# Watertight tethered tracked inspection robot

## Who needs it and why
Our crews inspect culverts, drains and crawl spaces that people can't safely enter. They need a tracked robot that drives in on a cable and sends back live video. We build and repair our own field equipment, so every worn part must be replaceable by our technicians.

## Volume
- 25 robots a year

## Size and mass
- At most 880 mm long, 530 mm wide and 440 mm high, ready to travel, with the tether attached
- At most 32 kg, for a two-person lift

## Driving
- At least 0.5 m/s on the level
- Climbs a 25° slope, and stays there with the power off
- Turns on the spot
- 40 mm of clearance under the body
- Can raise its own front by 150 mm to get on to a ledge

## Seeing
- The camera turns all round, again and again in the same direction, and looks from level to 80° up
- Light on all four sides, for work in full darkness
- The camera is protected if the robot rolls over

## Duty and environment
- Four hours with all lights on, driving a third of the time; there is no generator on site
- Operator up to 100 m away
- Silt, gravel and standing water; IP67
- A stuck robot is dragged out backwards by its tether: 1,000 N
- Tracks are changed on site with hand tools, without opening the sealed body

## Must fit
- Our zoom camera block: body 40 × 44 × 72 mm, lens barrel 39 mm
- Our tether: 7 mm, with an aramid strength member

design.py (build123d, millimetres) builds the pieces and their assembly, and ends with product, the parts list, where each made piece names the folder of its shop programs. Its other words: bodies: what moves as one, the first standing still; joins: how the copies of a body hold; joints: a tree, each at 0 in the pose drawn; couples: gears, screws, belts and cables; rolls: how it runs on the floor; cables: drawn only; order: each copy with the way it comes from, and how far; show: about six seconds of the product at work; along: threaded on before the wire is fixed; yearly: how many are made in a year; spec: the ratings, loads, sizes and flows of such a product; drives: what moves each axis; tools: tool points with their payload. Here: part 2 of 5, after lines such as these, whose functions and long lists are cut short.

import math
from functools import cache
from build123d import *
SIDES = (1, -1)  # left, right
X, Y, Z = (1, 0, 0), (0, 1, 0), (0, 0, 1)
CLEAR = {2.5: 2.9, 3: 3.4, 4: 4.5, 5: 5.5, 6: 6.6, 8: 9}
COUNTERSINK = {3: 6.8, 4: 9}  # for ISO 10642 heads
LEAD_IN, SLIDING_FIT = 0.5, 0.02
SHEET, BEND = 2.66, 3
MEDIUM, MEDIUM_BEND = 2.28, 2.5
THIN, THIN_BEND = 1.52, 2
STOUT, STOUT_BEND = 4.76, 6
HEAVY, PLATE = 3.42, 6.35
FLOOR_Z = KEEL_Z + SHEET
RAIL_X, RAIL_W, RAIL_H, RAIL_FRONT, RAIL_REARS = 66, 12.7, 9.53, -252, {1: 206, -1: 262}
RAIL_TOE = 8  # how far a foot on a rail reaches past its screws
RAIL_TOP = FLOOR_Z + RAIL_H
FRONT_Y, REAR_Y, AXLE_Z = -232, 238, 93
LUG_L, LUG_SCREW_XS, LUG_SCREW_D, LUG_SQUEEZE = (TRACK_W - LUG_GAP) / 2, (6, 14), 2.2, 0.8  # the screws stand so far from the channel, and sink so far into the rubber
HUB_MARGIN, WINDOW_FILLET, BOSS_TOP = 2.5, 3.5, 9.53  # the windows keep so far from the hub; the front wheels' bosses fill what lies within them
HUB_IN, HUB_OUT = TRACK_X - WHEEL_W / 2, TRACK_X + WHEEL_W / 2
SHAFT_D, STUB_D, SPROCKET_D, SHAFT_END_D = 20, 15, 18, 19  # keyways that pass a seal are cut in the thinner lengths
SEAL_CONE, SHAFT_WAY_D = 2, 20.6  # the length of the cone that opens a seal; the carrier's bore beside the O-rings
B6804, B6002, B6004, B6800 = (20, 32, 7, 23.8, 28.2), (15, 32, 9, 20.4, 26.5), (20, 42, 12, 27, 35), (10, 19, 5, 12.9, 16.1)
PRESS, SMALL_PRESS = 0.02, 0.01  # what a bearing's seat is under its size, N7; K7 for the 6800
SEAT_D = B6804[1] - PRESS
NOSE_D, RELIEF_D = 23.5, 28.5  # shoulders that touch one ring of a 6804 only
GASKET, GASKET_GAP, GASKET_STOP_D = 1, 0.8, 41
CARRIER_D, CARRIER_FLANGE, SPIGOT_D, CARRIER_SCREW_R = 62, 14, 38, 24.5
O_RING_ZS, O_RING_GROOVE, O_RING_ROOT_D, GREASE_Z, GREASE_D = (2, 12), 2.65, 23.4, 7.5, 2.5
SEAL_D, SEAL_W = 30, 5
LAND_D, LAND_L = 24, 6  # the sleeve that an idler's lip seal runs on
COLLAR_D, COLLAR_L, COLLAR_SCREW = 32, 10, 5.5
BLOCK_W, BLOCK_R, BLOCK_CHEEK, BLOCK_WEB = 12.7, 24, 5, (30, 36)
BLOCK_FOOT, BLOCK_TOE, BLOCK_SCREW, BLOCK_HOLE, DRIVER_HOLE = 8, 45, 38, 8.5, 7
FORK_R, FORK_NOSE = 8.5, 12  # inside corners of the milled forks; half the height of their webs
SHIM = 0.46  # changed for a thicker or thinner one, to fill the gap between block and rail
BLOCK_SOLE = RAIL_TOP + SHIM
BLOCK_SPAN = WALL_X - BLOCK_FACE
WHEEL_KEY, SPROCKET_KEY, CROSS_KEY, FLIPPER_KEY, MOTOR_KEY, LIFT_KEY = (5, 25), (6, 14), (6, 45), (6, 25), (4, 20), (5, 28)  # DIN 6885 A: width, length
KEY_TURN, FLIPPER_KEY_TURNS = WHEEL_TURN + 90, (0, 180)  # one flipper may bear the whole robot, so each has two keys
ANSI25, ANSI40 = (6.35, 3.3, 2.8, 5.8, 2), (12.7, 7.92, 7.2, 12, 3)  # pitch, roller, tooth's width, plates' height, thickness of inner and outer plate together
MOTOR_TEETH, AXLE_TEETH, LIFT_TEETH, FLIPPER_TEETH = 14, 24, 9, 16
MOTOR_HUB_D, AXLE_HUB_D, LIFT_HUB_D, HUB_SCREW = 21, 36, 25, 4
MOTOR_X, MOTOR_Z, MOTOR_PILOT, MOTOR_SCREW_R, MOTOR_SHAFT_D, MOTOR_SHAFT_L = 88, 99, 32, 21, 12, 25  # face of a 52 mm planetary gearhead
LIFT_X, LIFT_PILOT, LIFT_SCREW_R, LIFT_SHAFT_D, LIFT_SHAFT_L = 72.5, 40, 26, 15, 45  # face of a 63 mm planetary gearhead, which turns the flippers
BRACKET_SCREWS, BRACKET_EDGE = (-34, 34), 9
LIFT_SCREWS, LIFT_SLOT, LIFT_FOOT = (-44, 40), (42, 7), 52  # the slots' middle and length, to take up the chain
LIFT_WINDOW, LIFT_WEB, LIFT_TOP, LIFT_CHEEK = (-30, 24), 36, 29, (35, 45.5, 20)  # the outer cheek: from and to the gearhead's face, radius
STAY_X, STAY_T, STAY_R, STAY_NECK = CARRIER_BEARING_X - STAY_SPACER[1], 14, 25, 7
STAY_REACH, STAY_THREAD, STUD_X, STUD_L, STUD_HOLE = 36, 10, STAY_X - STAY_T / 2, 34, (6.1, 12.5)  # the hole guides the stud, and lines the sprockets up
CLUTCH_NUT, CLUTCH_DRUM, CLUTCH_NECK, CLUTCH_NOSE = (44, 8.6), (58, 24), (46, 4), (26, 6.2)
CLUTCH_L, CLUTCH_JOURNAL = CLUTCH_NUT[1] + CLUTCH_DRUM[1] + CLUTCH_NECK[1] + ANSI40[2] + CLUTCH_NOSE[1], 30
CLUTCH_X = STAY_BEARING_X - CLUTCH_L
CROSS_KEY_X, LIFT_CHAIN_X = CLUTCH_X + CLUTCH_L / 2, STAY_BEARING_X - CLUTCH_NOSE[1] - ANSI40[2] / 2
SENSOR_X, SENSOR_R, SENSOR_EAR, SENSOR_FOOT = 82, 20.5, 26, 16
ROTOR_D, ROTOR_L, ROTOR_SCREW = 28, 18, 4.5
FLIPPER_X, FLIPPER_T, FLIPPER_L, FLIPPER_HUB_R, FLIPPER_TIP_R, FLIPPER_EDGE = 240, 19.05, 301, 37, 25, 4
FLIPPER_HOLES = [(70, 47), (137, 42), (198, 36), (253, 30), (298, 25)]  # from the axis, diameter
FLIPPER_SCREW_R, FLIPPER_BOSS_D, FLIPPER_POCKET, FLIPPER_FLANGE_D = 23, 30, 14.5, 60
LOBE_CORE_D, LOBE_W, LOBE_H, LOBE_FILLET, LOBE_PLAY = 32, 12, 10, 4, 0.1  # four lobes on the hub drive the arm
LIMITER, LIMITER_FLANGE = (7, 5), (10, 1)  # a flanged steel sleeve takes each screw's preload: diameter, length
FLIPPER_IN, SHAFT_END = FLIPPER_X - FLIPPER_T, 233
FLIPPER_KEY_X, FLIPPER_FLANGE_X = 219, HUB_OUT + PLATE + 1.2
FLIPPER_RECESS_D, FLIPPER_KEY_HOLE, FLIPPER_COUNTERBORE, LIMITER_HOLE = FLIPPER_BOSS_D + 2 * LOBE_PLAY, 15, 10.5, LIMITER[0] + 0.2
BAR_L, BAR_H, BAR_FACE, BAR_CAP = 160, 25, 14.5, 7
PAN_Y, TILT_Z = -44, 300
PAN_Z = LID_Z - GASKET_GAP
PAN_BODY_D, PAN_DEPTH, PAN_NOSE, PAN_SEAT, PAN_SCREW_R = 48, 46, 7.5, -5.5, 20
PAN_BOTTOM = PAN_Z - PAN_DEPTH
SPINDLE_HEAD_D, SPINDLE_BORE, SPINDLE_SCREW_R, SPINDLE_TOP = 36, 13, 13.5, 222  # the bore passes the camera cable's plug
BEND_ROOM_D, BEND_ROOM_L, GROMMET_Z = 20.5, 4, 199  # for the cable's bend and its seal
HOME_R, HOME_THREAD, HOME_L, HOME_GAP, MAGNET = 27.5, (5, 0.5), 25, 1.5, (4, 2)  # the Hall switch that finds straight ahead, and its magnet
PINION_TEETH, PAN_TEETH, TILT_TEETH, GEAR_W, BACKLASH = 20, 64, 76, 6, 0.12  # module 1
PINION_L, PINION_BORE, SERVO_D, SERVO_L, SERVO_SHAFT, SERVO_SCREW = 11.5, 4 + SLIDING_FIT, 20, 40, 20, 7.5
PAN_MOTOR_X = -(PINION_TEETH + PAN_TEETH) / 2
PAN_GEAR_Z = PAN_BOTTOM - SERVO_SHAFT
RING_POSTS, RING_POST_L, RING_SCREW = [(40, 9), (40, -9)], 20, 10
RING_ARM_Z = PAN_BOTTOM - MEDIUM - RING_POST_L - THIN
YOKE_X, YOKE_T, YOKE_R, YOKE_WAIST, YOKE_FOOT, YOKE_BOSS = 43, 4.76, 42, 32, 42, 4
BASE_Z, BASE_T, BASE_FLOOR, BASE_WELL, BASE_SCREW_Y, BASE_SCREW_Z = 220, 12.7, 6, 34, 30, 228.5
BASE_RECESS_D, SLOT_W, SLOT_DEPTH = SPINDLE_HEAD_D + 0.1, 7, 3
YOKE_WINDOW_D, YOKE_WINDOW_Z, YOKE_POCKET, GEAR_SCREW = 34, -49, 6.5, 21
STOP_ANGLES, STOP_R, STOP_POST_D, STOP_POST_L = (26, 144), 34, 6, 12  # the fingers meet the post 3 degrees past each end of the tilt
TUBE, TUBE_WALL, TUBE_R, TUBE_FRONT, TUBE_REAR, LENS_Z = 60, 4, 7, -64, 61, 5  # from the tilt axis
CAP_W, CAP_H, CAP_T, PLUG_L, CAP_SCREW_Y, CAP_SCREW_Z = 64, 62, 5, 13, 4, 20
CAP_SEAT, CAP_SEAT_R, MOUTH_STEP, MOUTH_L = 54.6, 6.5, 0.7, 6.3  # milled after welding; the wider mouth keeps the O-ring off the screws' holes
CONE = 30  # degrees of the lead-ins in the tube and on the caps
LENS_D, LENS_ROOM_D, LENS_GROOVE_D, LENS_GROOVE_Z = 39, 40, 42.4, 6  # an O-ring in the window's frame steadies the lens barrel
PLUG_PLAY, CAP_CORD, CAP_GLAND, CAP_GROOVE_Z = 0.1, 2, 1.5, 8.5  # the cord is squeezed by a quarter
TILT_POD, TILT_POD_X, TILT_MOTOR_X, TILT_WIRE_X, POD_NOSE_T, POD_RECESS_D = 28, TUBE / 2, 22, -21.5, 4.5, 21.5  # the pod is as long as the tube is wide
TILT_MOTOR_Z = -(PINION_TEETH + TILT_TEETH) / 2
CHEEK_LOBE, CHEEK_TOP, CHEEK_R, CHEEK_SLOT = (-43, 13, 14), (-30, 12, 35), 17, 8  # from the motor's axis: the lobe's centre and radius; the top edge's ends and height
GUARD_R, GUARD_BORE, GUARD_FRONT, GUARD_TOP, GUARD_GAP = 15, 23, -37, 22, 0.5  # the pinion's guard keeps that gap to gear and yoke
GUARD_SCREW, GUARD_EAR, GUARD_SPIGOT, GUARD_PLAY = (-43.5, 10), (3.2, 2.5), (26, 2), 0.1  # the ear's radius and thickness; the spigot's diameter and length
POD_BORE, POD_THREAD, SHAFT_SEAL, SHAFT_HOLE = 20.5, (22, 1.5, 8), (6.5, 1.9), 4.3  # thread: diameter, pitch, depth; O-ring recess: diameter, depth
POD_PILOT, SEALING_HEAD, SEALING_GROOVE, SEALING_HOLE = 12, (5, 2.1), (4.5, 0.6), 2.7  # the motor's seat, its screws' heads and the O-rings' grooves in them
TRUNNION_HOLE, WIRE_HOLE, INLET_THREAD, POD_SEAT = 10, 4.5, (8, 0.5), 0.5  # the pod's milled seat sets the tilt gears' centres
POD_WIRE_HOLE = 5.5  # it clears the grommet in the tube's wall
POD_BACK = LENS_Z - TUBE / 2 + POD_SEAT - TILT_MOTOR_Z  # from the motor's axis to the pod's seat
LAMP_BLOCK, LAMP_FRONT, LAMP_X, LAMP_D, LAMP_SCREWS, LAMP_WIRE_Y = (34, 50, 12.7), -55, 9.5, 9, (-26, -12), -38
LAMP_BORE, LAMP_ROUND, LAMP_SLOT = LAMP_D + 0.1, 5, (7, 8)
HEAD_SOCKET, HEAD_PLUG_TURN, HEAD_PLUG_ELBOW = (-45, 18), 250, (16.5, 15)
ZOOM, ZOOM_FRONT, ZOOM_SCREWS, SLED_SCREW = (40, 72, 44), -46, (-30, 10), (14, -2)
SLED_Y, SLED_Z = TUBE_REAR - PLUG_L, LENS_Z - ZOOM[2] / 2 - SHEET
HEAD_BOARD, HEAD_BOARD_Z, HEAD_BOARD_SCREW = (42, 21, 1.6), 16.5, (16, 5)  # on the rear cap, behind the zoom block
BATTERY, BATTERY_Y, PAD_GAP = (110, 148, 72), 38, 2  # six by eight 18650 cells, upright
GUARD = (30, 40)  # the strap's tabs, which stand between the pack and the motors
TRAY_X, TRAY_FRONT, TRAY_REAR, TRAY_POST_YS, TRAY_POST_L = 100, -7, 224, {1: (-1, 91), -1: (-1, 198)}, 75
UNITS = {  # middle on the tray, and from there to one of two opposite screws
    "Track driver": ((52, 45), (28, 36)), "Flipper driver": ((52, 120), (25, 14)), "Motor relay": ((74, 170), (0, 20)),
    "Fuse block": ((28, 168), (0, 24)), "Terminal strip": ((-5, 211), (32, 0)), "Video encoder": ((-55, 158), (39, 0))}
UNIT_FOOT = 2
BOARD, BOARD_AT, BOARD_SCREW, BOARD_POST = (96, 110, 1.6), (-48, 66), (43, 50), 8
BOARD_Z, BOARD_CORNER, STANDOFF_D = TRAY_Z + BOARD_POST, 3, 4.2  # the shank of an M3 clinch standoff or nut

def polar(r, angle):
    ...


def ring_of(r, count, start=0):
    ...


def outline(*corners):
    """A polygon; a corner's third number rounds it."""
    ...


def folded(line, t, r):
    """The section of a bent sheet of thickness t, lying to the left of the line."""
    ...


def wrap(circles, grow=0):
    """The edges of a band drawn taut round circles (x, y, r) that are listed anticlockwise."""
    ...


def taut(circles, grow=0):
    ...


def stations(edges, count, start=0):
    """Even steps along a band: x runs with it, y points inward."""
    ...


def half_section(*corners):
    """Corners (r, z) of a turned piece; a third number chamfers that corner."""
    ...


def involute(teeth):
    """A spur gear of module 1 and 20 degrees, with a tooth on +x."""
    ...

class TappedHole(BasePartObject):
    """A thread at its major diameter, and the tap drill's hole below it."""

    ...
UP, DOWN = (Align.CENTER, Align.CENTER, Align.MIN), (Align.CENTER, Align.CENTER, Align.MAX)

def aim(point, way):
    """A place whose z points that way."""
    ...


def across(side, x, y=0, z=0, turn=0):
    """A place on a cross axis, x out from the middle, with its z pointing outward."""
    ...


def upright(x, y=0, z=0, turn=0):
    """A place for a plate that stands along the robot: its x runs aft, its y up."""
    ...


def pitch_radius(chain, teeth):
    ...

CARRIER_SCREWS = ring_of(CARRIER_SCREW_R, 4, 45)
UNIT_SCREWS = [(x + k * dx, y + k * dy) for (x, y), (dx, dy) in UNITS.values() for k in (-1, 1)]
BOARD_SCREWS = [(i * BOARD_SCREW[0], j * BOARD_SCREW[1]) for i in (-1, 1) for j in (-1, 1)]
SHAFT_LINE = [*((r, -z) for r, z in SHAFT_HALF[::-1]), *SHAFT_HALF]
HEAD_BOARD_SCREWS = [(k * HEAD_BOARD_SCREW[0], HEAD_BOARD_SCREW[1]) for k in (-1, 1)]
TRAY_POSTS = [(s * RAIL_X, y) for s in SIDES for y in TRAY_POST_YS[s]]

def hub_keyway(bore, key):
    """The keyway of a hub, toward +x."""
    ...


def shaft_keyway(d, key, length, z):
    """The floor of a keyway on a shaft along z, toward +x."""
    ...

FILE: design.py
def make_flipper_shaft():
    """Cold-drawn bar. It goes in from the right, before that side's carrier, so that the clutch's keyway passes no seal"""
    r = SHAFT_D / 2
    with BuildPart() as shaft:
        revolve(half_section((0, -SHAFT_END), *SHAFT_LINE, (0, SHAFT_END)))
        for side in SIDES:
            for turn in FLIPPER_KEY_TURNS:
                extrude(Rot(Z=turn) * shaft_keyway(SHAFT_END_D, *FLIPPER_KEY, side * FLIPPER_KEY_X), r, mode=Mode.SUBTRACT)
        extrude(shaft_keyway(SHAFT_D, *CROSS_KEY, CROSS_KEY_X), r, mode=Mode.SUBTRACT)
        with Locations(aim((0, 0, SHAFT_END), Z), aim((0, 0, -SHAFT_END), (0, 0, -1))):
            TappedHole(8, 17)
    return shaft.part


def make_collar():
    bore, r = SHAFT_D / 2 + 0.02, COLLAR_D / 2
    with BuildPart() as collar:
        revolve(half_section((bore, -COLLAR_L, 0.3), (r, -COLLAR_L, LEAD_IN), (r, -1, LEAD_IN), (NOSE_D / 2, -1), (NOSE_D / 2, 0), (bore, 0, 0.3)))
        with Locations(aim((r, 0, -COLLAR_SCREW), X)):
            Hole(5 / 2, r / 2)
    return collar.part


def bearing_block(side):
    """A fork round a stub axle's sprocket. One cheek is piloted on the seal carrier, the other holds the inner bearing, and both are
    bored in one set-up, so that no weld lines the axle up. Its foot, aft under the hatch, is then shimmed and screwed to the rail"""
    sole, r, (throat, nose) = BLOCK_SOLE - AXLE_Z, BLOCK_R, BLOCK_WEB
    corners = [(-r, sole), (BLOCK_TOE, sole), (BLOCK_TOE, sole + BLOCK_FOOT), (r, sole + BLOCK_FOOT, FORK_R), (r, r, 6), (-r, r, 6), (-nose, FORK_NOSE), (-nose, -FORK_NOSE)]
    with BuildPart() as block:
        with BuildSketch(Plane.XY.offset(-BLOCK_W)):
            add(outline(*corners))
        extrude(amount=BLOCK_W + BLOCK_SPAN)
        with BuildSketch(Plane.XZ):
            with Locations((-throat, 0)):
                RectangleRounded(2 * BLOCK_TOE + FORK_R, BLOCK_SPAN - BLOCK_CHEEK, FORK_R, align=Align.MIN)
        extrude(amount=2 * r, both=True, mode=Mode.SUBTRACT)
        CounterBoreHole(B6002[4] / 2, (B6002[1] - PRESS) / 2, B6002[2])
        with Locations((0, 0, BLOCK_SPAN)):
            CounterSinkHole((SPIGOT_D + SLIDING_FIT) / 2, SPIGOT_D / 2 + LEAD_IN, BLOCK_CHEEK + 1, 90)
            with Locations(*CARRIER_SCREWS):
                Hole(CLEAR[5] / 2, BLOCK_CHEEK + 1)
        with Locations(*(aim((x, y, -BLOCK_W), (0, 0, -1)) for x, y in CARRIER_SCREWS)):
            Hole(DRIVER_HOLE / 2, BLOCK_W + 1)
        with Locations(aim((BLOCK_SCREW, sole + BLOCK_FOOT, -BLOCK_W / 2), Y)):
            Hole(BLOCK_HOLE / 2, BLOCK_FOOT)
        if side < 0:
            mirror(about=Plane.XZ, mode=Mode.REPLACE)
    return block.part


def make_left_bearing_block():
    return bearing_block(1)


def make_right_bearing_block():
    return bearing_block(-1)


def make_block_shim():
    with BuildPart() as shim:
        with BuildSketch():
            with Locations((0, (BLOCK_TOE - BLOCK_R) / 2)):
                RectangleRounded(BLOCK_W, BLOCK_TOE + BLOCK_R, 1)
            with Locations((0, BLOCK_SCREW)):
                Circle(CLEAR[6] / 2, mode=Mode.SUBTRACT)
        extrude(amount=SHIM)
    return shim.part


def make_motor_bracket():
    sole, back, front, rear = RAIL_TOP - MOTOR_Z, MOTOR_X + STOUT, BRACKET_SCREWS[0] - BRACKET_EDGE, BRACKET_SCREWS[1] + BRACKET_EDGE
    with BuildPart() as bracket:
        extrude(Plane.XZ * folded([(RAIL_X - RAIL_TOE, sole), (back, sole), (back, 31)], STOUT, STOUT_BEND), -front, both=True)
        extrude(Plane.YZ * outline((front, sole), (rear, sole), (rear, sole + 28), (22, 29, 16), (-22, 29, 16), (front, sole + 28)), back, dir=X, mode=Mode.INTERSECT)
        with Locations(upright(back)):
            Hole(MOTOR_PILOT / 2 + 0.15, STOUT)
            with PolarLocations(MOTOR_SCREW_R, 4, 45):
                Hole(CLEAR[5] / 2, STOUT)
        with BuildSketch(Plane.XY.offset(sole)):
            with Locations(*((RAIL_X, y) for y in BRACKET_SCREWS)):
                SlotCenterToCenter(4, CLEAR[6], rotation=90)  # to tension the chain
        extrude(amount=STOUT, mode=Mode.SUBTRACT)
    return bracket.part


def make_flipper_bracket():
    """A frame round the flipper motor's sprocket. It is piloted on the gearhead, and its outer cheek bears the end of the shaft"""
    sole, heel, (inside, outside, boss) = RAIL_TOP - MOTOR_Z, LIFT_X - RAIL_X + RAIL_TOE, LIFT_CHEEK
    half = [(LIFT_FOOT, sole), (LIFT_FOOT, sole + STOUT), (LIFT_WEB, sole + STOUT, FORK_R), (LIFT_WEB, FORK_NOSE), (boss, LIFT_TOP, 10)]
    with BuildPart() as bracket:
        with BuildSketch():
            add(outline(*half, *((-x, *rest) for x, *rest in half[::-1])))
        extrude(amount=PLATE)
        with Locations((0, sole + STOUT / 2)):
            Box(2 * LIFT_FOOT, STOUT, heel, align=DOWN)
        with BuildSketch() as frame:
            Circle(boss)
            Rectangle(2 * LIFT_WEB, 2 * FORK_NOSE)
            fillet([v for v in frame.vertices() if abs(v.X) < boss and abs(v.Y) > 1], FORK_R)
        extrude(amount=outside)
        with BuildSketch(Plane.XZ):
            with Locations((LIFT_WINDOW[0], PLATE)):
                RectangleRounded(LIFT_WINDOW[1] - LIFT_WINDOW[0], inside - PLATE, FORK_R, align=Align.MIN)
        extrude(amount=LIFT_TOP, both=True, mode=Mode.SUBTRACT)
        with Locations(aim((0, 0, 0), (0, 0, -1))):
            CounterBoreHole(B6002[4] / 2, (B6002[1] - PRESS) / 2, inside + B6002[2])
            CounterSinkHole((LIFT_PILOT + SLIDING_FIT) / 2, LIFT_PILOT / 2 + LEAD_IN, PLATE + 2, 90)
            with PolarLocations(LIFT_SCREW_R, 4, 45):
                Hole(CLEAR[5] / 2, PLATE + 1)
        with Locations(aim((LIFT_WEB, AXLE_Z - MOTOR_Z, STUD_X - LIFT_X), X)):
            Hole(STUD_HOLE[0] / 2, STUD_HOLE[1])
        with BuildSketch(Plane.XZ.offset(-sole)):
            with Locations(*((k * LIFT_SLOT[0], RAIL_X - LIFT_X) for k in (-1, 1))):
                SlotCenterToCenter(LIFT_SLOT[1], CLEAR[6])
        extrude(amount=-STOUT, mode=Mode.SUBTRACT)
    return bracket.part


def make_chain_stay():
    """An eye on the flipper shaft. The nuts on its stud push the motor away: they tension the chain, and keep its pull off the hull"""
    half = [(STAY_R, STAY_R, 18), (-14, STAY_R, 10), (-STAY_REACH, STAY_NECK)]
    with BuildPart() as stay:
        with BuildSketch():
            add(outline(*half, *((x, -y, *rest) for x, y, *rest in half[::-1])))
        extrude(amount=-STAY_T)
        CounterBoreHole(B6004[4] / 2, (B6004[1] - PRESS) / 2, B6004[2])
        CounterSinkHole(B6004[4] / 2, B6004[1] / 2 + LEAD_IN, counter_sink_angle=90)
        with Locations(aim((-STAY_REACH, 0, STUD_X - STAY_X), (-1, 0, 0))):
            TappedHole(6, STAY_THREAD + 0.5)
    return stay.part


def make_sensor_bracket():
    sole, back = RAIL_TOP - AXLE_Z, SENSOR_X + MEDIUM
    with BuildPart() as bracket:
        extrude(Plane.XZ * folded([(RAIL_X - RAIL_TOE, sole), (back, sole), (back, 8)], MEDIUM, MEDIUM_BEND), SENSOR_EAR + 6, both=True)
        with BuildSketch(Plane.YZ):
            with Locations((0, 14)):
                SlotCenterToCenter(28, SHAFT_D + 4, rotation=90)
            with Locations((SENSOR_EAR, 0), (-SENSOR_EAR, 0)):
                Circle(CLEAR[3] / 2)
            with Locations(*CARRIER_SCREWS[2:]):
                Circle(DRIVER_HOLE / 2)
        extrude(amount=back, mode=Mode.SUBTRACT)
        with Locations((RAIL_X, SENSOR_FOOT, sole), (RAIL_X, -SENSOR_FOOT, sole)):
            Hole(CLEAR[5] / 2)
    return bracket.part


# ---------------------------------------------------------------- flippers

def lobes(play=0):
    with BuildSketch() as cross:
        Circle(LOBE_CORE_D / 2 + play)
        with PolarLocations(0, 2, 45, 180):
            SlotCenterToCenter(2 * FLIPPER_SCREW_R, LOBE_W + 2 * play)
        fillet([v for v in cross.vertices() if abs(Vector(v).length - LOBE_CORE_D / 2 - play) < 0.01 and abs(v.Y) > 1], LOBE_FILLET - play)
    return cross.sketch


def flipper_hub_blank(top=FLIPPER_IN + LOBE_H):
    """Turned, with its flange up to that height."""
    bore, flange, back, nose, end = (SHAFT_END_D + SLIDING_FIT) / 2, FLIPPER_FLANGE_D / 2, FLIPPER_FLANGE_X, HUB_OUT + 0.1, SHAFT_END - 0.05
    with BuildPart() as blank:
        revolve(half_section((bore, nose + SEAL_CONE + 0.4), (SHAFT_D / 2 + 0.2, nose), (NOSE_D / 2, nose), (NOSE_D / 2, nose + 1), (15, nose + 1), (15, back), (flange, back, LEAD_IN), (flange, top),
                             (FLIPPER_BOSS_D / 2, top), (FLIPPER_BOSS_D / 2, end, LEAD_IN), (bore, end, 0.3)))
    return blank.part


def make_flipper_hub():
    with BuildPart() as hub:
        add(flipper_hub_blank(FLIPPER_IN))
        with BuildSketch(Plane.XY.offset(FLIPPER_IN)):
            add(lobes())
            Circle((SHAFT_END_D + SLIDING_FIT) / 2, mode=Mode.SUBTRACT)
        extrude(amount=LOBE_H)
        for turn in FLIPPER_KEY_TURNS:
            extrude(Rot(Z=turn) * hub_keyway(SHAFT_END_D, FLIPPER_KEY[0]), SHAFT_END, mode=Mode.SUBTRACT)
        with PolarLocations(FLIPPER_SCREW_R, 4, 45):
            Cylinder(5 / 2, SHAFT_END, align=UP, mode=Mode.SUBTRACT)
    return hub.part


def make_flipper():
    with BuildPart() as arm:
        extrude(taut([(0, 0, FLIPPER_HUB_R), (FLIPPER_L, 0, FLIPPER_TIP_R)]), FLIPPER_T, dir=Z)
        fillet(arm.edges().filter_by(Axis.Z, reverse=True), FLIPPER_EDGE)
        for x, d in FLIPPER_HOLES:
            with Locations((x, 0)):
                Hole(d / 2)
        extrude(lobes(LOBE_PLAY), LOBE_H, dir=Z, mode=Mode.SUBTRACT)
        chamfer(arm.faces().sort_by(Axis.Z)[0].inner_wires().sort_by(Axis.X)[0].edges(), LEAD_IN)
        with Locations(aim((0, 0, LOBE_H), (0, 0, -1))):
            CounterBoreHole(FLIPPER_KEY_HOLE / 2, FLIPPER_RECESS_D / 2, FLIPPER_POCKET - LOBE_H)
        with Locations(*((x, y, FLIPPER_T) for x, y in ring_of(FLIPPER_SCREW_R, 4, 45))):
            CounterBoreHole(LIMITER_HOLE / 2, FLIPPER_COUNTERBORE / 2, FLIPPER_T - LOBE_H - LIMITER[1])
    return arm.part


# ---------------------------------------------------------------- pan

def make_pan_housing():
    r, body, nose, seat, low = CARRIER_D / 2, PAN_BODY_D / 2, SPIGOT_D / 2, SEAT_D / 2, B6804[2] - PAN_DEPTH
    with BuildPart() as housing:
        revolve(half_section((seat, -PAN_DEPTH, LEAD_IN), (body, -PAN_DEPTH, LEAD_IN), (body, -CARRIER_FLANGE), (r, -CARRIER_FLANGE, 1), (r, 0),
                             (GASKET_STOP_D / 2, 0), (GASKET_STOP_D / 2, GASKET_GAP), (nose, GASKET_GAP), (nose, PAN_NOSE, LEAD_IN),
                             (seat, PAN_NOSE, LEAD_IN), (seat, PAN_SEAT), (RELIEF_D / 2, PAN_SEAT), (RELIEF_D / 2, low), (seat, low)))
        with Locations(*CARRIER_SCREWS):
            TappedHole(5, 10)
        with Locations(*(aim((x, y, -PAN_DEPTH), (0, 0, -1)) for x, y in ring_of(PAN_SCREW_R, 4, 45))):
            TappedHole(3, 8)
    return housing.part


def make_pan_spindle():
    head, land, r, bore = SPINDLE_HEAD_D / 2, LAND_D / 2, SHAFT_D / 2, SPINDLE_BORE / 2
    neck, shoulder, upper = SPINDLE_TOP - 8, PAN_Z + PAN_SEAT + B6804[2], SPINDLE_TOP - BEND_ROOM_L
    with BuildPart() as spindle:
        revolve(half_section((bore, PAN_GEAR_Z, LEAD_IN), (r, PAN_GEAR_Z, LEAD_IN), (r, shoulder), (land - 1, shoulder), (land, shoulder + SEAL_CONE), (land, neck), (head, neck, LEAD_IN), (head, SPINDLE_TOP, LEAD_IN),
                             (BEND_ROOM_D / 2, SPINDLE_TOP), (BEND_ROOM_D / 2, upper), (bore, upper, 1)))
        with Locations(*((x, y, SPINDLE_TOP) for x, y in ring_of(SPINDLE_SCREW_R, 4, 45))):
            Hole(3 / 2, SPINDLE_TOP - neck)
    return spindle.part


def make_pan_gear():
    top, bore = PAN_BOTTOM - PAN_GEAR_Z, (SHAFT_D + SLIDING_FIT) / 2
    with BuildPart() as gear:
        extrude(involute(PAN_TEETH), GEAR_W, dir=Z)
        revolve(half_section((0, 0), (16, 0), (16, top - 1, LEAD_IN), (NOSE_D / 2, top - 1), (NOSE_D / 2, top), (0, top)))
        Hole(bore)
        with Locations(aim((0, 16, GEAR_W + 4), Y)):
            Hole(4 / 2, 8)
        with Locations((0, -HOME_R, GEAR_W)):
            Hole(MAGNET[0] / 2 + 0.05, MAGNET[1])
    return gear.part


def make_pinion():
    with BuildPart() as pinion:
        extrude(involute(PINION_TEETH), -GEAR_W, dir=Z)
        Cylinder(6, PINION_L, align=DOWN)
        Hole(PINION_BORE / 2)
        with Locations(aim((6, 0, (-GEAR_W - PINION_L) / 2), X)):
            Hole(3 / 2, 5)
    return pinion.part


def make_pan_plate():
    with BuildPart() as plate:
        with BuildSketch():
            add(taut([(0, 0, 26), (PAN_MOTOR_X, 0, 14)]))
            add(taut([(0, 0, 26), (RING_POSTS[0][0], 0, 16)]))
            with Locations((0, -HOME_R)):
                Circle(7)
                Circle(HOME_THREAD[0] / 2, mode=Mode.SUBTRACT)
            Circle(16.5, mode=Mode.SUBTRACT)
            with Locations(*ring_of(PAN_SCREW_R, 4, 45), *RING_POSTS):
                Circle(CLEAR[3] / 2, mode=Mode.SUBTRACT)
            with Locations((PAN_MOTOR_X, 0)):
                Circle(3.5, mode=Mode.SUBTRACT)
                with Locations((0, SERVO_SCREW), (0, -SERVO_SCREW)):
                    Circle(CLEAR[2.5] / 2, mode=Mode.SUBTRACT)
        extrude(amount=-MEDIUM)
    return plate.part


def make_slip_ring_arm():
    with BuildPart() as arm:
        with BuildSketch():
            add(taut([(0, 0, 16), (*RING_POSTS[1], 6), (*RING_POSTS[0], 6)]))
            Circle(6.4, mode=Mode.SUBTRACT)
            with Locations(*RING_POSTS, (RING_SCREW, 0), (-RING_SCREW, 0)):
                Circle(CLEAR[3] / 2, mode=Mode.SUBTRACT)
        extrude(amount=THIN)
    return arm.part


def make_yoke_base():
    with BuildPart() as base:
        Box(2 * YOKE_X, 2 * YOKE_FOOT, BASE_T, align=UP)
        with Locations((0, 0, BASE_FLOOR)):
            Box(2 * BASE_WELL, 2 * YOKE_FOOT, BASE_T, align=UP, mode=Mode.SUBTRACT)
        with Locations(aim((0, 0, 0), (0, 0, -1))):
            CounterBoreHole(BEND_ROOM_D / 2, BASE_RECESS_D / 2, SPINDLE_TOP - BASE_Z)
        with Locations((0, -YOKE_FOOT / 2, BASE_FLOOR - SLOT_DEPTH)):
            Box(SLOT_W, YOKE_FOOT, BASE_T, align=UP, mode=Mode.SUBTRACT)  # the cable's way
        with Locations(*((x, y, BASE_FLOOR) for x, y in ring_of(SPINDLE_SCREW_R, 4, 45))):
            CounterSinkHole(CLEAR[3] / 2, COUNTERSINK[3] / 2, counter_sink_angle=90)
        with Locations(*(across(s, YOKE_X, y, BASE_SCREW_Z - BASE_Z) for s in SIDES for y in (-BASE_SCREW_Y, BASE_SCREW_Y))):
            Hole(4 / 2, YOKE_X - BASE_WELL)
    return base.part


def make_yoke_plate():
    foot = BASE_Z - TILT_Z
    with BuildPart() as plate:
        with BuildSketch() as side:
            add(outline((-YOKE_FOOT, foot), (YOKE_FOOT, foot), (YOKE_FOOT, foot + BASE_T), (YOKE_WAIST, foot + 20, 8), (YOKE_WAIST, 0), (-YOKE_WAIST, 0), (-YOKE_WAIST, foot + 20, 8), (-YOKE_FOOT, foot + BASE_T)))
            Circle(YOKE_R)
            fillet([v for v in side.vertices() if abs(abs(v.X) - YOKE_WAIST) < 0.01 and v.Y > -YOKE_R], 8)
            with Locations((0, YOKE_WINDOW_Z)):
                Circle(YOKE_WINDOW_D / 2, mode=Mode.SUBTRACT)
        extrude(amount=YOKE_T)
        Cylinder(11.5, YOKE_T + YOKE_BOSS, align=UP)
        Cylinder((B6800[1] - SMALL_PRESS) / 2, B6800[2], align=UP, mode=Mode.SUBTRACT)
        Cylinder(B6800[4] / 2, YOKE_POCKET, align=UP, mode=Mode.SUBTRACT)
        with GridLocations(2 * GEAR_SCREW, 2 * GEAR_SCREW, 2, 2):
            Hole(CLEAR[3] / 2)
        with Locations(*((y, BASE_SCREW_Z - TILT_Z) for y in (-BASE_SCREW_Y, BASE_SCREW_Y))):
            Hole(CLEAR[4] / 2)
    return plate.part

# ---------------------------------------------------------------- tilt and camera head

def make_tilt_gear():
    with BuildPart() as gear:
        extrude(involute(TILT_TEETH), -GEAR_W, dir=Z)
        Hole(20)
        with GridLocations(2 * GEAR_SCREW, 2 * GEAR_SCREW, 2, 2):
            Hole(3 / 2)
    return gear.part


def make_tilt_stop():
    """Two fingers round the right trunnion. The head finds its zero on the lower one."""
    low, high = STOP_ANGLES
    with BuildPart() as stop:
        with BuildSketch():
            add(outline((8, -14), (*polar(STOP_R, low - 18), 2), (*polar(STOP_R, low), 1), (0, 0), (*polar(STOP_R, high), 1), (*polar(STOP_R, high + 18), 2), (-8, -14)))
            Circle(17)
            Circle(11, mode=Mode.SUBTRACT)
        extrude(amount=HEAVY)
    return stop.part


CAP_SCREWS = [(y, LENS_Z + k * CAP_SCREW_Z) for y in (TUBE_FRONT + CAP_SCREW_Y, TUBE_REAR - CAP_SCREW_Y) for k in (-1, 1)]


def cap_seat(grow=0):
    """The outline of the seat that a cap seals on, so much wider all round."""
    with BuildSketch() as seat:
        RectangleRounded(CAP_SEAT + 2 * grow, CAP_SEAT + 2 * grow, CAP_SEAT_R + grow)
    return seat.sketch


def cone_length(step):
    return step / math.tan(math.radians(CONE))


TUBE_ENDS = [Plane((0, TUBE_FRONT, LENS_Z), (-1, 0, 0), Y), Plane((0, TUBE_REAR, LENS_Z), X, (0, -1, 0))]  # z runs into the tube


def make_camera_tube():
    half = TUBE / 2
    with BuildPart() as tube:
        with BuildSketch(Plane.XZ.offset(-TUBE_FRONT)):
            with Locations((0, LENS_Z)):
                RectangleRounded(TUBE, TUBE, TUBE_R)
                RectangleRounded(TUBE - 2 * TUBE_WALL, TUBE - 2 * TUBE_WALL, TUBE_R - TUBE_WALL, mode=Mode.SUBTRACT)
        extrude(amount=TUBE_FRONT - TUBE_REAR)
        for end in TUBE_ENDS:
            extrude(end * cap_seat(), PLUG_L + 0.5, mode=Mode.SUBTRACT)
            extrude(end * cap_seat(MOUTH_STEP), MOUTH_L, mode=Mode.SUBTRACT)
            loft([end.offset(MOUTH_L) * cap_seat(MOUTH_STEP), end.offset(MOUTH_L + cone_length(MOUTH_STEP)) * cap_seat()], mode=Mode.SUBTRACT)
            loft([end * cap_seat(MOUTH_STEP + LEAD_IN), end.offset(cone_length(LEAD_IN)) * cap_seat(MOUTH_STEP)], mode=Mode.SUBTRACT)
        with Locations((0, 0, LENS_Z - half)):
            Box(TUBE, TILT_POD + 0.1, 2 * POD_SEAT, mode=Mode.SUBTRACT)
        with Locations(Plane.YZ):
            Hole(TRUNNION_HOLE / 2)
            with Locations(*CAP_SCREWS):
                Hole(CLEAR[3] / 2)
        with Locations(across(-1, half, *HEAD_SOCKET)):
            Hole(INLET_THREAD[0] / 2, 2 * TUBE_WALL)
        with Locations((TILT_WIRE_X, 0, LENS_Z - half), (0, LAMP_WIRE_Y, LENS_Z + half)):
            Cylinder(WIRE_HOLE / 2, 3 * TUBE_WALL, mode=Mode.SUBTRACT)
        with Locations(*((0, y, LENS_Z + half) for y in LAMP_SCREWS)):
            Hole(3 / 2, 2 * TUBE_WALL)
    return tube.part


def make_trunnion():
    wall, spigot, pin, end = TUBE / 2, TRUNNION_HOLE / 2 - SLIDING_FIT, B6800[0] / 2, YOKE_X + B6800[2]
    with BuildPart() as trunnion:
        revolve(half_section((0, wall - TUBE_WALL), (spigot, wall - TUBE_WALL, 0.3), (spigot, wall), (8, wall), (8, YOKE_X - 1, LEAD_IN), (6.25, YOKE_X - 1), (6.25, YOKE_X), (pin, YOKE_X), (pin, end, LEAD_IN), (0, end)))
    return trunnion.part


def make_tilt_pod():
    """The motor's can is piloted in the end of the bore, in line with the shaft's O-ring. Its screws' heads lie in the recess."""
    start, end = -TILT_POD_X, TILT_POD_X
    pilot, mouth = (SERVO_D + SLIDING_FIT) / 2, TILT_MOTOR_X - POD_PILOT - start
    with BuildPart() as pod:
        with BuildSketch():
            Circle(TILT_POD / 2)
            Rectangle(TILT_POD, POD_BACK, align=(Align.CENTER, Align.MIN))
        extrude(amount=end, both=True)
        with Locations(aim((0, 0, start), (0, 0, -1))):
            CounterBoreHole(POD_BORE / 2, POD_THREAD[0] / 2, POD_THREAD[2], mouth)
            Hole(pilot, TILT_MOTOR_X - start)
            CounterBoreHole(SHAFT_HOLE / 2, SHAFT_SEAL[0] / 2, TILT_MOTOR_X - start + SHAFT_SEAL[1])
        with Locations((0, 0, start + mouth)):
            Cone(POD_BORE / 2, pilot, 0.15, align=UP, mode=Mode.SUBTRACT)
        with Locations((0, 0, TILT_MOTOR_X + POD_NOSE_T)):
            Cylinder(POD_RECESS_D / 2, end, align=UP, mode=Mode.SUBTRACT)
        with Locations((SERVO_SCREW, 0), (-SERVO_SCREW, 0)):
            Cylinder(SEALING_HOLE / 2, end, align=UP, mode=Mode.SUBTRACT)
        with Locations(aim((0, POD_BACK, TILT_WIRE_X), Y)):
            Hole(POD_WIRE_HOLE / 2, POD_BACK)
    return pod.part


def make_tilt_cheek():
    """A lobed plate that braces the pod on the tube's side, and carries the pinion's guard. The slot admits the key to the pinion's set screw."""
    (front, rear, top), hole = CHEEK_TOP, GUARD_SPIGOT[0] / 2 + GUARD_PLAY
    with BuildPart() as cheek:
        with BuildSketch():
            add(taut([CHEEK_LOBE, (0, 0, CHEEK_R), (rear, top - 5, 5), (front, top - 5, 5)]))
            Circle(hole, mode=Mode.SUBTRACT)
            Rectangle(CHEEK_SLOT, TUBE, align=(Align.CENTER, Align.MAX), mode=Mode.SUBTRACT)
        extrude(amount=HEAVY)
        with Locations(GUARD_SCREW):
            Hole(3 / 2)
    return cheek.part


GUARD_L, GUARD_STEP = (YOKE_X - GUARD_GAP - TILT_POD_X - HEAVY - x for x in (0, GEAR_W))
GUARD_ARC = TILT_TEETH / 2 + 1 + GUARD_GAP  # round the tilt gear's tips
GUARD_CORNERS = [(GUARD_FRONT + 2, 2, 2), (0, 0, GUARD_R), (GUARD_R - 2, GUARD_TOP - 2, 2), (GUARD_FRONT + 2, GUARD_TOP - 2, 2)]


def make_pinion_guard():
    """It closes round the pinion and the mesh between cheek and yoke plate, and its lips sweep grit off the gear ahead of the pinion."""
    (x, y), (ear_r, ear_t) = GUARD_SCREW, GUARD_EAR
    with BuildPart() as guard:
        extrude(taut(GUARD_CORNERS), GUARD_L)
        with BuildSketch() as ear:
            add(taut(GUARD_CORNERS))
            with Locations((x / 2, y)):
                SlotCenterToCenter(-x, 2 * ear_r)
            fillet([v for v in ear.vertices() if abs(v.X - GUARD_FRONT) < 0.01 and abs(abs(v.Y - y) - ear_r) < 0.01], WINDOW_FILLET)
        extrude(amount=ear_t)
        Cylinder(GUARD_SPIGOT[0] / 2, GUARD_SPIGOT[1], align=DOWN)
        Hole(GUARD_BORE / 2)
        with Locations((0, -TILT_MOTOR_Z, GUARD_STEP)):
            Cylinder(GUARD_ARC, GEAR_W, align=UP, mode=Mode.SUBTRACT)
        with Locations(GUARD_SCREW):
            Hole(CLEAR[3] / 2)
    return guard.part


def cap_flange():
    with BuildPart() as flange:
        with BuildSketch():
            RectangleRounded(CAP_W, CAP_H, 1)
        extrude(amount=-CAP_T)
    return flange.part


def cap_plug():
    """A stepped plug that seals in the camera tube. z runs into the tube."""
    shank, taper = cap_seat(MOUTH_STEP - PLUG_PLAY), PLUG_L - cone_length(MOUTH_STEP)
    with BuildPart() as plug:
        extrude(shank, MOUTH_L - 0.3)
        extrude(cap_seat(-PLUG_PLAY), taper)
        loft([Plane.XY.offset(taper) * cap_seat(-PLUG_PLAY), Plane.XY.offset(PLUG_L) * cap_seat(-PLUG_PLAY - MOUTH_STEP)])
        with BuildSketch(Plane.XY.offset(CAP_GROOVE_Z)):
            Rectangle(TUBE, TUBE)
            add(cap_seat(-CAP_GLAND), mode=Mode.SUBTRACT)
        extrude(amount=O_RING_GROOVE, mode=Mode.SUBTRACT)
        with Locations(*(across(s, CAP_SEAT / 2 + MOUTH_STEP - PLUG_PLAY, k * CAP_SCREW_Z, CAP_SCREW_Y) for s in SIDES for k in (-1, 1))):
            TappedHole(3, 8)
    return plug.part


def make_window():
    """A plain pane: both faces stay as they were cast."""
    return cap_flange()


def make_window_frame():
    with BuildPart() as frame:
        add(cap_plug())
        Hole(LENS_ROOM_D / 2)
        with Locations((0, 0, PLUG_L)):
            Cone(LENS_ROOM_D / 2, LENS_ROOM_D / 2 + 1, cone_length(1), align=DOWN, mode=Mode.SUBTRACT)
        with Locations((0, 0, LENS_GROOVE_Z)):
            Cylinder(LENS_GROOVE_D / 2, O_RING_GROOVE, align=UP, mode=Mode.SUBTRACT)
    return frame.part


def make_rear_cap():
    with BuildPart() as cap:
        add([cap_flange(), cap_plug()])
        with Locations(*((s * SLED_SCREW[0], SLED_SCREW[1] - LENS_Z, PLUG_L) for s in SIDES), *((x, HEAD_BOARD_Z + y - LENS_Z, PLUG_L) for x, y in HEAD_BOARD_SCREWS)):
            TappedHole(3, 8)
    return cap.part


def make_camera_sled():
    with BuildPart() as sled:
        extrude(Plane.YZ * folded([(ZOOM_SCREWS[0] - 8, SLED_Z), (SLED_Y, SLED_Z), (SLED_Y, SLED_SCREW[1] + 6)], SHEET, BEND), SLED_SCREW[0] + 5, both=True)
        with Locations(*(aim((0, y, SLED_Z), (0, 0, -1)) for y in ZOOM_SCREWS)):
            CounterSinkHole(CLEAR[3] / 2, COUNTERSINK[3] / 2, counter_sink_angle=90)
        with Locations(*(aim((s * SLED_SCREW[0], SLED_Y, SLED_SCREW[1]), Y) for s in SIDES)):
            Hole(CLEAR[3] / 2, SHEET)
    return sled.part


def make_head_board():
    with BuildPart() as board:
        with BuildSketch():
            RectangleRounded(*HEAD_BOARD[:2], BOARD_CORNER)
            with Locations(*HEAD_BOARD_SCREWS):
                Circle(1.6, mode=Mode.SUBTRACT)
        extrude(amount=HEAD_BOARD[2])
    return board.part


def make_lamp_block():
    width, length, height = LAMP_BLOCK
    with BuildPart() as block:
        extrude(Plane.XZ.offset(-LAMP_FRONT) * outline((-width / 2, 0), (width / 2, 0), (width / 2, height, LAMP_ROUND), (-width / 2, height, LAMP_ROUND)), length, dir=Y)
        with Locations(*(aim((s * LAMP_X, LAMP_FRONT, height / 2), (0, -1, 0)) for s in SIDES)):
            Hole(LAMP_BORE / 2, LAMP_WIRE_Y - LAMP_FRONT + 2)
        with BuildSketch():
            with Locations((0, LAMP_WIRE_Y)):
                SlotCenterToCenter(2 * LAMP_X, LAMP_SLOT[0])  # the leads are potted here
        extrude(amount=LAMP_SLOT[1], mode=Mode.SUBTRACT)
        with Locations(*((0, y, height) for y in LAMP_SCREWS)):
            CounterSinkHole(CLEAR[3] / 2, COUNTERSINK[3] / 2, counter_sink_angle=90)
    return block.part


# ---------------------------------------------------------------- tray and battery

def make_tray():
    with BuildPart() as tray:
        with BuildSketch():
            with Locations((0, (TRAY_FRONT + TRAY_REAR) / 2)):
                RectangleRounded(2 * TRAY_X, TRAY_REAR - TRAY_FRONT, 8)
            with Locations(*TRAY_POSTS):
                Circle(CLEAR[5] / 2, mode=Mode.SUBTRACT)
            with Locations(*UNIT_SCREWS):
                Circle(STANDOFF_D / 2, mode=Mode.SUBTRACT)
            with Locations(BOARD_AT):
                RectangleRounded(66, 84, 8, mode=Mode.SUBTRACT)
                with Locations(*BOARD_SCREWS):
                    Circle(STANDOFF_D / 2, mode=Mode.SUBTRACT)
        extrude(amount=THIN)
    return tray.part


def make_battery_strap():
    wall, end, toe = BATTERY[0] / 2 + 0.3 + THIN, BATTERY[1] / 2 + 0.3 + THIN, RAIL_X + RAIL_TOE
    top = FLOOR_Z + BATTERY[2] + PAD_GAP + THIN - RAIL_TOP
    with BuildPart() as strap:
        extrude(Plane.XZ * folded([(toe, THIN), (wall, THIN), (wall, top), (-wall, top), (-wall, THIN), (-toe, THIN)], THIN, THIN_BEND), 20, both=True)
        extrude(Plane.YZ * folded([(end, top - GUARD[1]), (end, top), (-end, top), (-end, top - GUARD[1])], THIN, THIN_BEND), GUARD[0] / 2, both=True)
        with Locations((RAIL_X, 0), (-RAIL_X, 0)):
            Hole(CLEAR[5] / 2)
    return strap.part


def make_control_board():
    with BuildPart() as board:
        with BuildSketch():
            RectangleRounded(*BOARD[:2], BOARD_CORNER)
            with Locations(*BOARD_SCREWS):
                Circle(1.6, mode=Mode.SUBTRACT)
        extrude(amount=BOARD[2])
    return board.part


# ---------------------------------------------------------------- standard parts

def fastener(section, key, depth):
    """A turned screw with a hexagon socket in its top."""
    with BuildPart() as screw:
        revolve(half_section(*section))
        with BuildSketch(Plane.XY.offset(max(p[1] for p in section))):
            RegularPolygon(key / 2, 6, major_radius=False)
        extrude(amount=-depth, mode=Mode.SUBTRACT)
    return screw.part


@cache
def cap_screw(d, length):
    head, key = {2.5: (4.5, 2), 3: (5.5, 2.5), 4: (7, 3), 5: (8.5, 4), 6: (10, 5)}[d]
    return fastener([(0, -length), (d / 2, -length), (d / 2, 0), (head / 2, 0), (head / 2, d, d / 10), (0, d)], key, 0.55 * d)


@cache
def button_screw(d, length):
    head, key = {3: (5.7, 2), 4: (7.6, 2.5), 5: (9.5, 3), 6: (10.5, 4), 8: (14, 5)}[d]
    return fastener([(0, -length), (d / 2, -length), (d / 2, 0), (head / 2, 0), (head / 2, 0.08 * d), (0.42 * head, 0.3 * d), (0.24 * head, 0.55 * d), (0, 0.55 * d)], key, 0.35 * d)


@cache
def countersunk_screw(d, length):
    return fastener([(0, -length), (d / 2, -length), (d / 2, -0.62 * d), (1.12 * d, 0), (0, 0)], {3: 2, 4: 2.5}[d], 0.44 * d)


@cache
def set_screw(d, length):
    return fastener([(0, -length), (d / 2, -length, 0.12 * d), (d / 2, 0), (0, 0)], d / 2, 0.4 * length)


def tapping_screw(length):
    r = LUG_SCREW_D / 2
    return turned((0, -length), (0.2, -length), (r, 1.76 - length), (r, 0), (2.1, 0), (2.1, 1.06), (1.4, 1.83), (0.9, 1.83), (0, 0.9))


def sealing_screw(d, length):
    (head, height), (groove, depth) = SEALING_HEAD, SEALING_GROOVE
    return fastener([(0, -length), (d / 2, -length), (d / 2, depth), (groove / 2, depth), (groove / 2, 0), (head / 2, 0), (head / 2, height, 0.6), (0, height)], 2, 1.1)


@cache
def hexagon(flats, height, bore=0, stud=(0, 0), crown=0):
    """A nut, or with a stud (diameter, length) a bolt or spacer."""
    with BuildPart() as part:
        with BuildSketch():
            RegularPolygon(flats / 2, 6, major_radius=False)
        extrude(amount=height)
        if crown:
            Cylinder(0.47 * flats, crown, align=UP)
        if bore:
            Hole(bore / 2)
        if stud[0]:
            Cylinder(stud[0] / 2, stud[1], align=DOWN)
    return part.part


def hex_bolt(length):
    return hexagon(10, 4, stud=(6, length))


def lock_nut(d):
    return hexagon(8, 4.7, 5, crown=6.2) if d == 5 else hexagon(10, 5.2, 6, crown=7)


def panel_nut(d):
    return hexagon(1.5 * d, d / 2, d)


@cache
def turned(*section):
    with BuildPart() as part:
        revolve(half_section(*section))
    return part.part


def sleeve(bore, outside, length):
    return turned((bore / 2, 0), (outside / 2, 0), (outside / 2, length), (bore / 2, length))


def inner_ring(size):
    bore, _, width, land, _ = size
    return turned((bore / 2, 0, 0.3), (land / 2, 0), (land / 2, width), (bore / 2, width, 0.3))


def outer_ring(size):
    _, outside, width, land, _ = size
    return turned((land / 2 + 0.1, 0), (outside / 2, 0, 0.3), (outside / 2, width, 0.3), (land / 2 + 0.1, width))


def lip_seal(shaft, outside):
    a, b = shaft / 2, outside / 2 + 0.1  # its rubber skin is 0.2 over the seat
    return turned((b, 0), (b, SEAL_W), (b - 1.2, SEAL_W), (b - 1.2, 1.2), (a + 1.8, 1.2), (a + 1.8, 4), (a + 0.4, 4), (a - 0.2, 3.2), (a + 0.6, 0))


@cache
def o_ring(bore, cord):
    with BuildPart() as ring:
        Torus((bore + cord) / 2, cord / 2)
    return ring.part


def make_cap_o_ring():
    with BuildPart() as ring:
        with BuildSketch(Plane.XZ):
            with Locations(((CAP_SEAT - CAP_GLAND) / 2, 0)):
                Circle(CAP_CORD / 2)
        sweep(path=cap_seat(-CAP_GLAND / 2).wire())
    return ring.part


@cache
def parallel_key(width, length):
    with BuildPart() as key:
        with BuildSketch(Plane((0, 0, 0), Z, X)):
            SlotOverall(length - 0.1, width - 0.02)
        extrude(amount=width)
    return key.part


@cache
def spacer(d, flats, length):
    with BuildPart() as post:
        add(hexagon(flats, length, stud=(d, d + 2)))
        with Locations((0, 0, length)):
            Hole(d / 2, 2.5 * d)
    return post.part


@cache
def gland(d, flats, thread, height, bore):
    with BuildPart() as body:
        add(hexagon(flats, 3.5))
        revolve(half_section((0, -thread), (d / 2, -thread), (d / 2, 5.5), (0.55 * flats, 5.5), (0.55 * flats, height, 0.2 * flats), (0, height)))
        Hole(bore / 2)
        with Locations((0, 0, 7.5)):
            with PolarLocations(0.55 * flats + 0.6, 12):
                Cylinder(1.2, height, align=UP, mode=Mode.SUBTRACT)  # between the ribs of the dome nut
    return body.part



MOTOR_CAN, DRIVE_GEARHEAD, LIFT_GEARHEAD, BRAKE_D, BRAKE_L, ENCODER_L = 93, (52, 68.5), (63, 80), 39, 14, 10


def gear_motor(gearhead, pilot, screw_r, shaft_d, encoder):
    r, neck = gearhead[0] / 2, -gearhead[1]
    tail = neck - MOTOR_CAN
    with BuildPart() as motor:
        revolve(half_section((0, 3), (pilot / 2, 3, 0.3), (pilot / 2, 0), (r, 0, 0.5), (r, neck), (27, neck), (27, tail, 2), (BRAKE_D / 2, tail), (BRAKE_D / 2, tail - BRAKE_L, 1), (0, tail - BRAKE_L)))
        if encoder:
            with Locations((0, 0, tail - BRAKE_L)):
                Cylinder(15, ENCODER_L, align=DOWN)
        Cylinder(shaft_d / 2 + 0.03, 30, mode=Mode.SUBTRACT)
        with PolarLocations(screw_r, 4, 45):
            Hole(5 / 2, 10)
    return motor.part


def output_shaft(d, length, key, key_z):
    with BuildPart() as shaft:
        revolve(half_section((0, -14.9), (d / 2, -14.9), (d / 2, length, LEAD_IN), (0, length)))
        extrude(shaft_keyway(d, *key, key_z), d / 2, mode=Mode.SUBTRACT)
    return shaft.part


def sprocket_plate(chain, teeth):
    pitch, roller = chain[:2]
    with BuildSketch() as plate:
        Circle(pitch * (0.6 + 1 / math.tan(math.pi / teeth)) / 2)
        with PolarLocations(pitch_radius(chain, teeth), teeth):
            add(taut([(0, 0, roller / 2 + 0.05), (0.38 * pitch, 0, 0.82 * roller)]), mode=Mode.SUBTRACT)
    return plate.sketch


def sprocket(chain, teeth, bore, key, hub, length, screw, screw_turn, middle):
    """ANSI, bore finished to order. The middle of its teeth lies so far along the hub."""
    with BuildPart() as wheel:
        extrude(Pos(Z=middle) * sprocket_plate(chain, teeth), chain[2] / 2, both=True)
        Cylinder(hub / 2, length, align=UP)
        Hole(bore / 2 + 0.01)
        extrude(hub_keyway(bore, key), length, both=True, mode=Mode.SUBTRACT)
        with Locations(Rot(Z=screw_turn) * aim((hub / 2, 0, HUB_SCREW), X)):
            Hole(screw / 2, hub / 2)
    return wheel.part


def make_slip_clutch():
    """The keyed hub of the clutch, with its adjusting nut and disc springs."""
    bore, journal, nut, nose, shoulder = (SHAFT_D + SLIDING_FIT) / 2, CLUTCH_JOURNAL / 2, CLUTCH_NUT[0] / 2, CLUTCH_NOSE[0] / 2, CLUTCH_L - CLUTCH_NOSE[1]
    with BuildPart() as hub:
        revolve(half_section((bore, 0, LEAD_IN), (nut, 0, 1), (nut, CLUTCH_NUT[1]), (journal, CLUTCH_NUT[1]), (journal, shoulder), (journal + 4, shoulder), (journal + 4, CLUTCH_L - 2),
                             (nose, CLUTCH_L - 2), (nose, CLUTCH_L), (bore, CLUTCH_L, LEAD_IN)))
        extrude(hub_keyway(SHAFT_D, CROSS_KEY[0]), CLUTCH_L, mode=Mode.SUBTRACT)
    return hub.part


def make_flipper_sprocket():
    """The drum of the clutch, which holds its plates and carries the teeth."""
    with BuildPart() as drum:
        with Locations((0, 0, CLUTCH_NUT[1])):
            Cylinder(CLUTCH_DRUM[0] / 2, CLUTCH_DRUM[1], align=UP)
            Cylinder(CLUTCH_NECK[0] / 2, CLUTCH_DRUM[1] + CLUTCH_NECK[1], align=UP)
        extrude(Pos(Z=LIFT_CHAIN_X - CLUTCH_X) * sprocket_plate(ANSI40, FLIPPER_TEETH), ANSI40[2] / 2, both=True)
        Hole(CLUTCH_JOURNAL / 2 + 0.03)
    return drum.part


def roller_chain(chain, links, small, large, shaft_y, motor_y):
    """The rollers that lie in the sprockets are left undrawn"""
    pitch, roller, width, height, plate = chain
    circles, gap = [(shaft_y, AXLE_Z, pitch_radius(chain, large)), (motor_y, MOTOR_Z, pitch_radius(chain, small))], width / 2 + 0.14
    pins = stations(wrap(circles), links)
    free = [p for p in pins if all((p.position - Vector(y, z)).length > r + 0.58 * pitch for y, z, r in circles)]
    with BuildPart() as loop:
        for z in (-gap - plate, gap):
            with BuildSketch(Plane.XY.offset(z)):
                add(taut(circles, 0.36 * height))
                add(taut(circles, -0.36 * height), mode=Mode.SUBTRACT)
                with Locations(*pins):
                    Circle(height / 2)
            extrude(amount=plate)
        with Locations(*free):
            Cylinder(roller / 2, 2 * gap + plate)
    return loop.part


def make_angle_sensor():
    with BuildPart() as case:
        Cylinder(SENSOR_R, 10, align=DOWN)
        with BuildSketch():
            SlotCenterToCenter(2 * SENSOR_EAR, 9)
        extrude(amount=-3)
        Hole(14.05)
        with Locations((SENSOR_EAR, 0), (-SENSOR_EAR, 0)):
            Hole(CLEAR[3] / 2)
    return case.part


def make_sensor_rotor():
    with BuildPart() as rotor:
        add(sleeve(SHAFT_D + 2 * SLIDING_FIT, ROTOR_D, ROTOR_L))
        with Locations(aim((0, ROTOR_D / 2, ROTOR_SCREW), Y)):
            Hole(4 / 2, ROTOR_D / 4)
    return rotor.part


def make_small_motor():
    with BuildPart() as motor:
        revolve(half_section((0, -SERVO_L), (SERVO_D / 2, -SERVO_L, 1), (SERVO_D / 2, 0, 0.3), (2.03, 0), (2.03, -6), (0, -6)))
        with Locations((SERVO_SCREW, 0), (-SERVO_SCREW, 0)):
            Hole(2.5 / 2, 5)
    return motor.part


def make_small_motor_shaft():
    with BuildPart() as shaft:
        revolve(half_section((0, -5.9), (2, -5.9), (2, SERVO_SHAFT, 0.3), (0, SERVO_SHAFT)))
        with Locations((1.5, 0, SERVO_SHAFT - PINION_L)):
            Box(1, 4, PINION_L, align=(Align.MIN, Align.CENTER, Align.MIN), mode=Mode.SUBTRACT)
    return shaft.part


RING_TOP, SPINDLE_PLUG = PAN_GEAR_Z + 13.5, (12, 176, 20)  # the plug's diameter, underside and length


def make_slip_ring():
    with BuildPart() as stator:
        revolve(half_section((0, RING_ARM_Z - 2.5), (13.5, RING_ARM_Z - 2.5), (13.5, RING_ARM_Z), (6.25, RING_ARM_Z), (6.25, RING_TOP), (2.55, RING_TOP), (2.55, RING_TOP - 8), (0, RING_TOP - 8)))
        with Locations((RING_SCREW, 0, RING_ARM_Z), (-RING_SCREW, 0, RING_ARM_Z)):
            Hole(CLEAR[3] / 2, 3)
    return stator.part


def make_zoom_block():
    with BuildPart() as block:
        with Locations((0, ZOOM_FRONT + ZOOM[1] / 2, LENS_Z)):
            Box(*ZOOM)
        chamfer(block.edges().filter_by(Axis.Y), 2)
        with Locations(aim((0, ZOOM_FRONT, LENS_Z), (0, -1, 0))):
            add(turned((0, 0), (LENS_D / 2, 0), (LENS_D / 2, 16, 0.5), (17.5, 16), (17.5, 14), (15, 14), (15, 12), (12, 12), (12, 10), (7, 11.5), (0, 12)))
        with Locations(*(aim((0, y, SLED_Z + SHEET), (0, 0, -1)) for y in ZOOM_SCREWS)):
            Hole(3 / 2, 5)
    return block.part


def make_camera_plug():
    """An elbow plug on the head's socket; its cable leaves along +x."""
    out, leg = HEAD_PLUG_ELBOW
    with BuildPart() as plug:
        revolve(half_section((4, 3), (5, 3, 0.3), (5, 12, 0.3), (4.5, 12), (4.5, out + 4.5, 1.5), (0, out + 4.5), (0, 10), (4, 10)))
        with Locations(aim((0, 0, out), X)):
            add(turned((0, 0), (4, 0), (4, leg - 5), (3, leg), (0, leg)))
    return plug.part


BEZEL_SCREWS = [(k * 43, row * 10) for k in (-1.5, -0.5, 0.5, 1.5) for row in (1, -1)]
BAR_WINDOW, BAR_LEDS = (140, 12), 23


def make_light_optic():
    """The reflector with its six emitters, and the bezel's screws."""
    with BuildPart() as optic:
        with BuildSketch(Plane.XZ.offset(BAR_FACE - 9)):
            Rectangle(BAR_L - 6, BAR_H - 2)
        extrude(amount=1)
        with BuildSketch(Plane.XZ.offset(BAR_FACE - 9)):
            RectangleRounded(*BAR_WINDOW, 3)
        extrude(amount=5.5)
        with Locations(Plane.XZ.offset(BAR_FACE - 9)):
            with GridLocations(BAR_LEDS, 0, 6, 1):
                add(turned((0, 3), (1.5, 2.6), (2, 1.2), (3, 1.2), (5.7, 5.5), (0, 5.5)), mode=Mode.SUBTRACT)
            with Locations(*BEZEL_SCREWS):
                add(turned((0, 0), (1, 0), (1, 9), (1.9, 9), (1.9, 10.4, 0.6), (0, 10.4)))
    return optic.part


def make_light_lens():
    with BuildPart() as lens:
        with BuildSketch(Plane.XZ.offset(BAR_FACE - 2)):
            RectangleRounded(BAR_WINDOW[0] + 3, BAR_WINDOW[1] + 3, 3)
        extrude(amount=1.2)
    return lens.part


def make_light_bar():
    half = BAR_H / 2
    with BuildPart() as bar:
        extrude(Plane.YZ * outline((-BAR_FACE, -half, 1), (14, -half, 3), (22, -half + 5, 2), (22, half - 5, 2), (14, half, 3), (-BAR_FACE, half, 1)), BAR_L / 2, both=True)
        with Locations(*((0, 22, z) for z in (-5.5, 0, 5.5))):
            Box(BAR_L - 16, 16, 2.5, mode=Mode.SUBTRACT)  # between the fins
        with BuildSketch(Plane.XZ.offset(BAR_FACE - 2)):
            RectangleRounded(*BAR_WINDOW, 3)
        extrude(amount=2, mode=Mode.SUBTRACT)
        with BuildSketch(Plane.XZ.offset(BAR_FACE - 9)):
            RectangleRounded(*BAR_WINDOW, 3)
        extrude(amount=7, mode=Mode.SUBTRACT)
        add([make_light_optic(), make_light_lens()], mode=Mode.SUBTRACT)
        with Locations(*((s * (BAR_L / 2 - BAR_CAP), 0, k * half) for s in SIDES for k in (-1, 1))):
            Box(0.6, 4 * BAR_FACE, 0.8, mode=Mode.SUBTRACT)  # the seams of the end caps
        with Locations((0, 4 - BAR_FACE, half), (0, 4 - BAR_FACE, -half)):
            Box(BAR_L - 2 * BAR_CAP, 0.6, 0.8, mode=Mode.SUBTRACT)  # and of the bezel
        with Locations(*(across(s, BAR_L / 2) for s in SIDES)):
            Hole(6 / 2, 11)
    return bar.part


@cache
def pack(length, width, height, r):
    with BuildPart() as block:
        with BuildSketch():
            RectangleRounded(length, width, r)
        extrude(amount=height)
    return block.part


def unit(name, foot, *blocks):
    """A module on a foot plate. Blocks: x, y, length, width, height."""
    dx, dy = UNITS[name][1]
    with BuildPart() as module:
        add(pack(*foot, UNIT_FOOT, 2))
        for x, y, *size in blocks:
            with Locations((x, y)):
                Box(*size, align=UP)
        with Locations((dx, dy), (-dx, -dy)):
            Hole(CLEAR[3] / 2)
    return module.part


TERMINAL_H, FUSE_XS = 16, (-14, 0, 14)


def make_track_driver():
    return unit("Track driver", (65, 80), (0, -32, 48, 12, TERMINAL_H), (-6, 33, 30, 8, TERMINAL_H), (0, 2, 62, 50, 7), *((x, 2, 2, 50, 21) for x in range(-30, 31, 6)))


def make_flipper_driver():
    return unit("Flipper driver", (58, 36), (-3, 12, 34, 10, TERMINAL_H), (-23, 1, 8, 10, TERMINAL_H), *((x, -5, 2, 20, 14) for x in range(-14, 21, 5)))


def make_main_switch():
    with BuildPart() as switch:
        with Locations((0, 0, -SHEET - GASKET_GAP)):
            Box(20, 30, 23, align=DOWN)
            add(turned((0, 0), (6, 0), (6, 13, 1), (2, 13), (3, 30, 1.5), (0, 30)))
    return switch.part


def make_test_plug():
    with BuildPart() as valve:
        add(hexagon(17, 6, stud=(12, 10)))
        add(turned((0, 6), (3.8, 6), (3.8, 9), (5, 9), (5, 19, 1), (0, 19)))
    return valve.part


def make_vent():
    with BuildPart() as vent:
        add(hexagon(17, 3, stud=(12, 10)))
        add(turned((0, 3), (6, 3), (6, 4), (8, 4), (8, 7, 1), (0, 7)))
    return vent.part
